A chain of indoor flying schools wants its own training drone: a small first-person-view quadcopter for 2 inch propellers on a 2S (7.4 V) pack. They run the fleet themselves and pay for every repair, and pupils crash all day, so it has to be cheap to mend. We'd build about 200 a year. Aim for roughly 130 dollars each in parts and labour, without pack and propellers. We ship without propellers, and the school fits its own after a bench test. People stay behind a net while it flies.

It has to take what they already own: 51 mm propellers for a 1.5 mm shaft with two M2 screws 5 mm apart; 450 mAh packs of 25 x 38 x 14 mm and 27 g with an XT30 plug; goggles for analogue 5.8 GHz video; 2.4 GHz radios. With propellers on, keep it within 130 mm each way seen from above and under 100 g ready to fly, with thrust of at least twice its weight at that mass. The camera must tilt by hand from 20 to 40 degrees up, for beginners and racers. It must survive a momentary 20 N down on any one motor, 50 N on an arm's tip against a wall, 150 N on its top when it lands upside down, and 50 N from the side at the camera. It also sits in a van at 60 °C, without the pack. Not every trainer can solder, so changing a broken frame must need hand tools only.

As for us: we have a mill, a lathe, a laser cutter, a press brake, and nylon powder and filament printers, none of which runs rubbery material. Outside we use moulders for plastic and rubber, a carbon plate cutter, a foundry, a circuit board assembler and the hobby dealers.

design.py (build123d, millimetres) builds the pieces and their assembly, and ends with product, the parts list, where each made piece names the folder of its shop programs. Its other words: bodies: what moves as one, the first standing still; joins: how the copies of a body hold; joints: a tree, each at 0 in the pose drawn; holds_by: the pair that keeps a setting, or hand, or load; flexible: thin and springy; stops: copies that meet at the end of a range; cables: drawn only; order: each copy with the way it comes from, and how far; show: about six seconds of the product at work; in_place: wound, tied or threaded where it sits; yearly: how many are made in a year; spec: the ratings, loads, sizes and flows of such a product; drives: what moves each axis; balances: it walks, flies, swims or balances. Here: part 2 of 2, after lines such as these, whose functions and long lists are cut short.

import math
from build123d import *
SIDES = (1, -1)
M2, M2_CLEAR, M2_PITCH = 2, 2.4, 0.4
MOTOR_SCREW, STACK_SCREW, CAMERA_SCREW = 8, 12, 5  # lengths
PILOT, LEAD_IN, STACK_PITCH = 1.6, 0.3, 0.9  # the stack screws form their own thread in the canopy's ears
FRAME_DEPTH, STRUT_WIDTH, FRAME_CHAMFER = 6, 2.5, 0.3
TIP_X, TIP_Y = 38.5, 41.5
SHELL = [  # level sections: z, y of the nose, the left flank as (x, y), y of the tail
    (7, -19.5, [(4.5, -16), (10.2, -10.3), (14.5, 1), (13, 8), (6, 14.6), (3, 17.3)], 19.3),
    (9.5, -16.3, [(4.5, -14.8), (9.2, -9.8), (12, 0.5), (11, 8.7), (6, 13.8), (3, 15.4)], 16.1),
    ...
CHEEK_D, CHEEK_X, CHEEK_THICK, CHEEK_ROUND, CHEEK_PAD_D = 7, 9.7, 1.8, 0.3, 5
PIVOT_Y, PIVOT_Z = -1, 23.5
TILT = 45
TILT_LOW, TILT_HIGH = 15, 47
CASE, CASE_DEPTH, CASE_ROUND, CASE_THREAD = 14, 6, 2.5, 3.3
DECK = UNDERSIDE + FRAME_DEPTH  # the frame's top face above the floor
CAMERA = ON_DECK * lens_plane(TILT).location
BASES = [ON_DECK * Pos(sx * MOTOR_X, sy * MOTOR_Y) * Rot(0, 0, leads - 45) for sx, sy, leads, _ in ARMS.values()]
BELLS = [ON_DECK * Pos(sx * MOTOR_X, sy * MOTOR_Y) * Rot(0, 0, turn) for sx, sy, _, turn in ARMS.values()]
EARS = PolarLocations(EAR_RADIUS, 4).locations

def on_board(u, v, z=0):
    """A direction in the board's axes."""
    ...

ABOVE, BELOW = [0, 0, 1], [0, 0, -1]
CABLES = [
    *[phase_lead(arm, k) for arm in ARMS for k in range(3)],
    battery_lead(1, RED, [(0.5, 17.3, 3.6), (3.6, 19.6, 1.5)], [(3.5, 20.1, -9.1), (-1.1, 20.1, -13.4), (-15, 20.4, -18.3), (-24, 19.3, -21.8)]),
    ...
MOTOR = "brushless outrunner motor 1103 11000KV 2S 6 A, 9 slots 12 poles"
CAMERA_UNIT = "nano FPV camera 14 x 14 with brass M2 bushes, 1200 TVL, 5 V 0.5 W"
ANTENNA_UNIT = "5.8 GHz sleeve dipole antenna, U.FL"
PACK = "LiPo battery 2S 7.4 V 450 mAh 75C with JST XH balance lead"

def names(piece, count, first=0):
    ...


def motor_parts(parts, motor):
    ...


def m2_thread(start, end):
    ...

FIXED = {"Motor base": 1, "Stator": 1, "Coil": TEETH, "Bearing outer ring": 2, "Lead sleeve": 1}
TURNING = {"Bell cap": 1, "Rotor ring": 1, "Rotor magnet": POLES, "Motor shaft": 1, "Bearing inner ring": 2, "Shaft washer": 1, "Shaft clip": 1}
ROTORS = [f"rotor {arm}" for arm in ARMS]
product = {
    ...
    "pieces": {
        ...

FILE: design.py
        "Bell cap": {"bought": MOTOR, "material": "aluminium 7075-T6", "finish": "#b5140f paint", "grams": 0.55},
        "Rotor ring": {"bought": MOTOR, "material": "mild steel S235", "finish": "#2e2f31 paint", "grams": 0.75},
        "Rotor magnet": {"bought": MOTOR, "material": "steel", "finish": "nickel", "grams": 0.06},
        "Motor shaft": {"bought": MOTOR, "material": "stainless steel 420", "finish": "stainless steel", "grams": 0.25},
        "Bearing inner ring": {"bought": MOTOR, "material": "bearing steel 100Cr6", "finish": "steel", "grams": 0.04},
        "Shaft washer": {"bought": MOTOR, "material": "brass C260", "finish": "brass", "grams": 0.01},
        "Shaft clip": {"bought": MOTOR, "material": "spring steel", "finish": "blackened steel", "grams": 0.01},
        "Motor screw": {"bought": f"flanged button head socket screw M2 x {MOTOR_SCREW} with nylon locking patch", "material": "steel", "finish": "blackened steel", "grams": 0.3,
                        "threads": [{"male": True, "d": M2, "pitch": M2_PITCH, "from": [0, 0, 0], "to": [0, 0, -MOTOR_SCREW]}]},
        "Stack screw": {"bought": f"thread-forming screw for plastics 2 x {STACK_SCREW}, pan head", "material": "steel", "finish": "blackened steel", "grams": 0.3,
                        "threads": [{"male": True, "d": M2, "pitch": -STACK_PITCH, "from": [0, 0, 0], "to": [0, 0, -STACK_SCREW]}]},
        "Camera screw": {"bought": f"pan head screw M2 x {CAMERA_SCREW} with nylon locking patch", "material": "steel", "finish": "blackened steel", "grams": 0.2,
                         "threads": [{"male": True, "d": M2, "pitch": M2_PITCH, "from": [0, 0, 0], "to": [0, 0, -CAMERA_SCREW]}]},  # stiff cheeks would work a plain one loose
        "Tape wrap": {"bought": "PVC adhesive tape 15 mm", "material": "PVC", "finish": "#232325 plastic", "grams": 0.08, "flexible": True},
        "Grommet": {"bought": "flight board grommet 6.2 x 4.5, bore 4", "material": "silicone", "finish": "#d21f14 rubber", "grams": 0.08},
        "Processor": {"bought": "microcontroller STM32F411CEU6", "finish": "black plastic", "grams": 0.1},
        "Video socket": {"bought": "JST SH socket BM05B-SRSS, 5 pins", "material": "PA6", "finish": "#e4e2d8 plastic", "grams": 0.1},
        "Video plug": {"bought": "JST SH plug SHR-05V, 5 pins", "material": "PBT-GF30", "finish": "#e4e2d8 plastic", "grams": 0.1},
        "Video transmitter": {"bought": "5.8 GHz video transmitter module 25 mW, 5 V 0.5 W", "finish": "#24261f plastic", "grams": 1.2},
        "Receiver": {"bought": "2.4 GHz receiver module with ceramic aerial, 5 V 0.2 W", "finish": "#24261f plastic", "grams": 0.5},
        "Camera": {"bought": CAMERA_UNIT, "material": "ABS", "finish": "black plastic", "grams": 1.1,
                   "threads": [m2_thread((side * CASE / 2, 0, 0), (side * (CASE / 2 - CASE_THREAD), 0, 0)) for side in SIDES]},
        "Lens": {"bought": CAMERA_UNIT, "material": "ABS", "finish": "#2b2d2e plastic", "grams": 0.7},
        "Lens glass": {"bought": CAMERA_UNIT, "material": "glass", "finish": "#27304f plastic", "grams": 0.3},
        "Antenna coax": {"bought": ANTENNA_UNIT, "material": "copper", "finish": "#b9775a plastic", "grams": 0.3},  # goes on as a cable to its U.FL plug
        "Antenna dipole": {"bought": ANTENNA_UNIT, "material": "brass C260", "finish": "#232325 rubber", "grams": 1.1},
        "Cable tie": {"bought": "cable tie 2 x 60", "material": "PA6", "finish": "black plastic", "grams": 0.05, "flexible": True},
        "Lead tie": {"bought": "cable tie 2 x 80", "material": "PA6", "finish": "black plastic", "grams": 0.05, "flexible": True},
        "Battery": {"bought": PACK, "finish": "#2a2a2c plastic", "grams": 27},
        "Balance plug": {"bought": PACK, "material": "PA6", "finish": "black plastic", "grams": 0.2},
        "Battery socket": {"bought": "XT30U-F connector, 30 A peak", "material": "PA6", "finish": "black plastic", "grams": 0.8},
        "Battery plug": {"bought": "XT30U-M connector, 30 A peak", "material": "PA6", "finish": "black plastic", "grams": 0.7},
        "Battery strap": {"bought": "hook-and-loop strap 12 x 130", "material": "fabric", "finish": "black fabric", "grams": 0.8},
    },
    "bodies": {
        "frame": ["Frame-1"],
        **{rotor: motor_parts(TURNING, k) for k, rotor in enumerate(ROTORS)},
        "camera": ["Camera-1", "Lens-1", "Lens glass-1", *names("Camera screw", 2)],
    },
    "joins": [
        ["Grip pad-1", "Frame-1", "glue"],  # all pads and the tape are self-adhesive
        *[[tape, "Frame-1", "glue"] for tape in names("Tape wrap", 4)],
        ["Processor-1", "Flight board-1", "solder"],
        ["Video socket-1", "Flight board-1", "solder"],
        ["Video plug-1", "Video socket-1", "press"],  # plugged in, and pulled by hand
        ["Foam pad-1", "Processor-1", "glue"],
        ["Foam pad-1", "Receiver-1", "glue"],
        ["Foam pad-2", "Canopy-1", "glue"],
        ["Foam pad-2", "Video transmitter-1", "glue"],
        ["Lead tie-1", "Frame-1", "tie"],
        ["Cable tie-1", "Canopy-1", "tie"],
        ["Cable tie-1", "Antenna coax-1", "tie"],
        ["Battery plug-1", "Battery socket-1", "press"],  # plugged in: the sprung contacts hold it
        *[["Battery strap-1", held, "tie"] for held in ("Frame-1", "Battery-1", "Skid-1")],  # closed by hook and loop
    ],
    "joints": [
        *[{"name": rotor, "type": "hinge", "on": "frame", "moves": rotor, "at": list(place.position), "axis": ABOVE} for rotor, place in zip(ROTORS, BELLS)],
        {"name": "camera tilt", "type": "hinge", "on": "frame", "moves": "camera", "at": list(CAMERA.position), "axis": [-1, 0, 0],
         "range": [TILT_LOW - TILT, TILT_HIGH - TILT], "holds_by": ["Camera screw-1", "Canopy-1"]},
    ],
    "stops": [{"joint": "camera tilt", "at": end - TILT, "between": ["Lens-1", "Canopy-1"]} for end in (TILT_LOW, TILT_HIGH)],
    # 11000 KV gives 0.87 mN m an ampere: 3 mN m take about 4 A and 5 mN m about 6 A, at 50,000 rpm under a propeller.
    "drives": [{"joint": rotor, "by": [f"Stator-{k + 1}", f"Rotor ring-{k + 1}"], "rated": 0.003, "peak": 0.005, "speed": 50000 * 6} for k, rotor in enumerate(ROTORS)],
    # It flies once four 51 mm propellers are pressed on the shafts and screwed to the bell caps (T-mount). Their tips then clear
    # each other by 11 and all else by 6, and each lifts about 0.65 N. As it stands on the bench they are off, and the bells run bare.
    "balances": True,
    # Pack rail, 7.4 V, 25 A at the motors' peak: battery, XT30, two 20 AWG leads, the board's inlet, its 30 A fuse and its shunt.
    # Motors: each hangs by three 28 AWG leads on its own 6 A controller at the board's edge, behind its own fast 8 A fuse; the push-pull
    #   gate stages run on the pack rail.
    #   They need no encoder and no brake: the controller follows the idle phase's voltage, and slows the rotor through its low sides.
    # 5 V rail, 1 A: the board's step-down converter. Through the video plug (red, black) it feeds the transmitter, 0.1 A, and from
    #   there the camera, 0.1 A; through a diode and the red and black radio leads the receiver, 0.04 A.
    # 3.3 V rail, 0.5 A: the board's linear regulator, from 5 V or USB, for processor, gyro, video overlay and the controllers' chips.
    #   The USB socket looks down through the frame, and is used with the pack unstrapped; a TVS array behind it guards its data lines.
    # Signals: camera, yellow lead, overlay, yellow lead, transmitter, coax, antenna; the green lead sets the channel; the yellow and
    #   white radio leads join the receiver to the processor's serial port. Only the video plug joins the canopy's wiring to the board.
    # Stop: the radio's arming switch, or a lost signal, has the processor stop all four controllers. The XT30 hangs free below the
    #   propellers: it is plugged in last, and pulling it cuts the power.
    # The pack is charged off the craft through its balance plug and, like all flight packs, has no guard of its own. The 30 A fuse guards
    #   pack and leads against a dead short, the 8 A fuses against a failed controller; a sound one cuts its power when its motor stalls. Against deep
    #   discharge there is only the processor's warning in the pilot's view.
    "cables": CABLES,
    "order": [
        {"put": ["Frame-1"]},
        {"put": ["Grip pad-1"], "from": BELOW, "travel": 10},
        *[{"put": motor_parts(FIXED | TURNING, k), "from": ABOVE, "travel": 20} for k in range(4)],
        {"put": names("Motor screw", 16), "from": BELOW, "travel": 15},
        {"put": ["Lead tie-1"], "in_place": "tied"},  # threaded while the pocket lies open, and drawn tight once the battery leads are in it
        {"group": "stack", "steps": [
            {"put": ["Flight board-1"]},
            {"put": ["Processor-1", "Video socket-1"], "from": ABOVE, "travel": 10},  # reflowed with the board's other parts
            *[{"put": [grommet], "from": list(ear.x_axis.direction), "travel": 10} for grommet, ear in zip(names("Grommet", 4), EARS)],
            *[{"put": [copy], "from": ABOVE, "travel": 15} for copy in ("Foam pad-1", "Receiver-1")],
        ]},
        {"put": ["@stack"], "from": ABOVE, "travel": 25},
        {"put": names("Tape wrap", 4), "in_place": "wound"},  # the motor leads are soldered while the board lies open
        {"group": "top", "steps": [
            {"put": ["Canopy-1"]},
            {"put": ["Camera-1", "Lens-1", "Lens glass-1"], "path": [[0, 0, -3], [0, 3.5, -4.5], [0, 0, -30]]},
            *[{"put": [screw], "from": [side, 0, 0], "travel": 12} for screw, side in zip(names("Camera screw", 2), SIDES)],
            # The dipole is too thick for the port: the coax's plug is fed in from outside, and snapped on the wired transmitter below the canopy.
            *[{"put": [copy], "path": [[0, -1, 0], [0, 0, -25]]} for copy in ("Foam pad-2", "Video transmitter-1")],
            {"put": ["Antenna coax-1", "Antenna dipole-1"], "from": [-1, 0, 0], "travel": 15},
            {"put": ["Cable tie-1"], "in_place": "tied"},
        ]},
        {"put": ["@top"], "from": ABOVE, "travel": 30},
        {"put": names("Stack screw", 4), "from": BELOW, "travel": 25},
        {"put": ["Video plug-1"], "path": [[0, 0, 5.5], [15, 0, 0]]},  # through the left window
        {"put": ["Battery-1", "Balance plug-1"], "from": BELOW, "travel": 20},
        {"put": ["Skid-1"], "from": BELOW, "travel": 20},
        {"put": ["Battery strap-1"], "in_place": "threaded"},  # threaded through the slots before the stack goes on, and only closed now
        {"put": ["Battery plug-1"], "from": list(on_board(-1, 0)), "travel": 20},
        {"put": ["Battery socket-1"], "from": list(on_board(0, -1)), "travel": 10},
    ],
    "show": [
        {"move": {"camera tilt": TILT_LOW - TILT}, "seconds": 1},
        {"move": {"camera tilt": -10}, "seconds": 0.7},
        {"move": {rotor: 3600 * (-1) ** k for k, rotor in enumerate(ROTORS)}, "seconds": 4, "steady": True},
    ],
    "spec": {
        "grams": 85,
        "volts": 7.4,
        "loads": [
            *[{"on": base, "newtons": 0.7, "way": ABOVE, "at": list(place.position)} for base, place in zip(names("Motor base", 4), BASES)],  # full thrust
            {"on": "Motor base-1", "newtons": 20, "way": BELOW, "at": list(BASES[0].position)},  # for a moment: a hard landing, or a propeller pressed on
            {"on": "Frame-1", "newtons": 50, "way": [-1, 1, 0], "at": [TIP_X, -TIP_Y, DECK - FRAME_DEPTH / 2]},  # a tip against a wall
            {"on": "Canopy-1", "newtons": 150, "way": BELOW, "at": [0, PIVOT_Y, DECK + SHELL[-1][0]]},  # a landing on the hood
            {"on": "Canopy-1", "newtons": 50, "way": [-1, 0, 0], "at": [CHEEK_X, PIVOT_Y, DECK + PIVOT_Z]},  # a knock from the side
        ],
    },
}
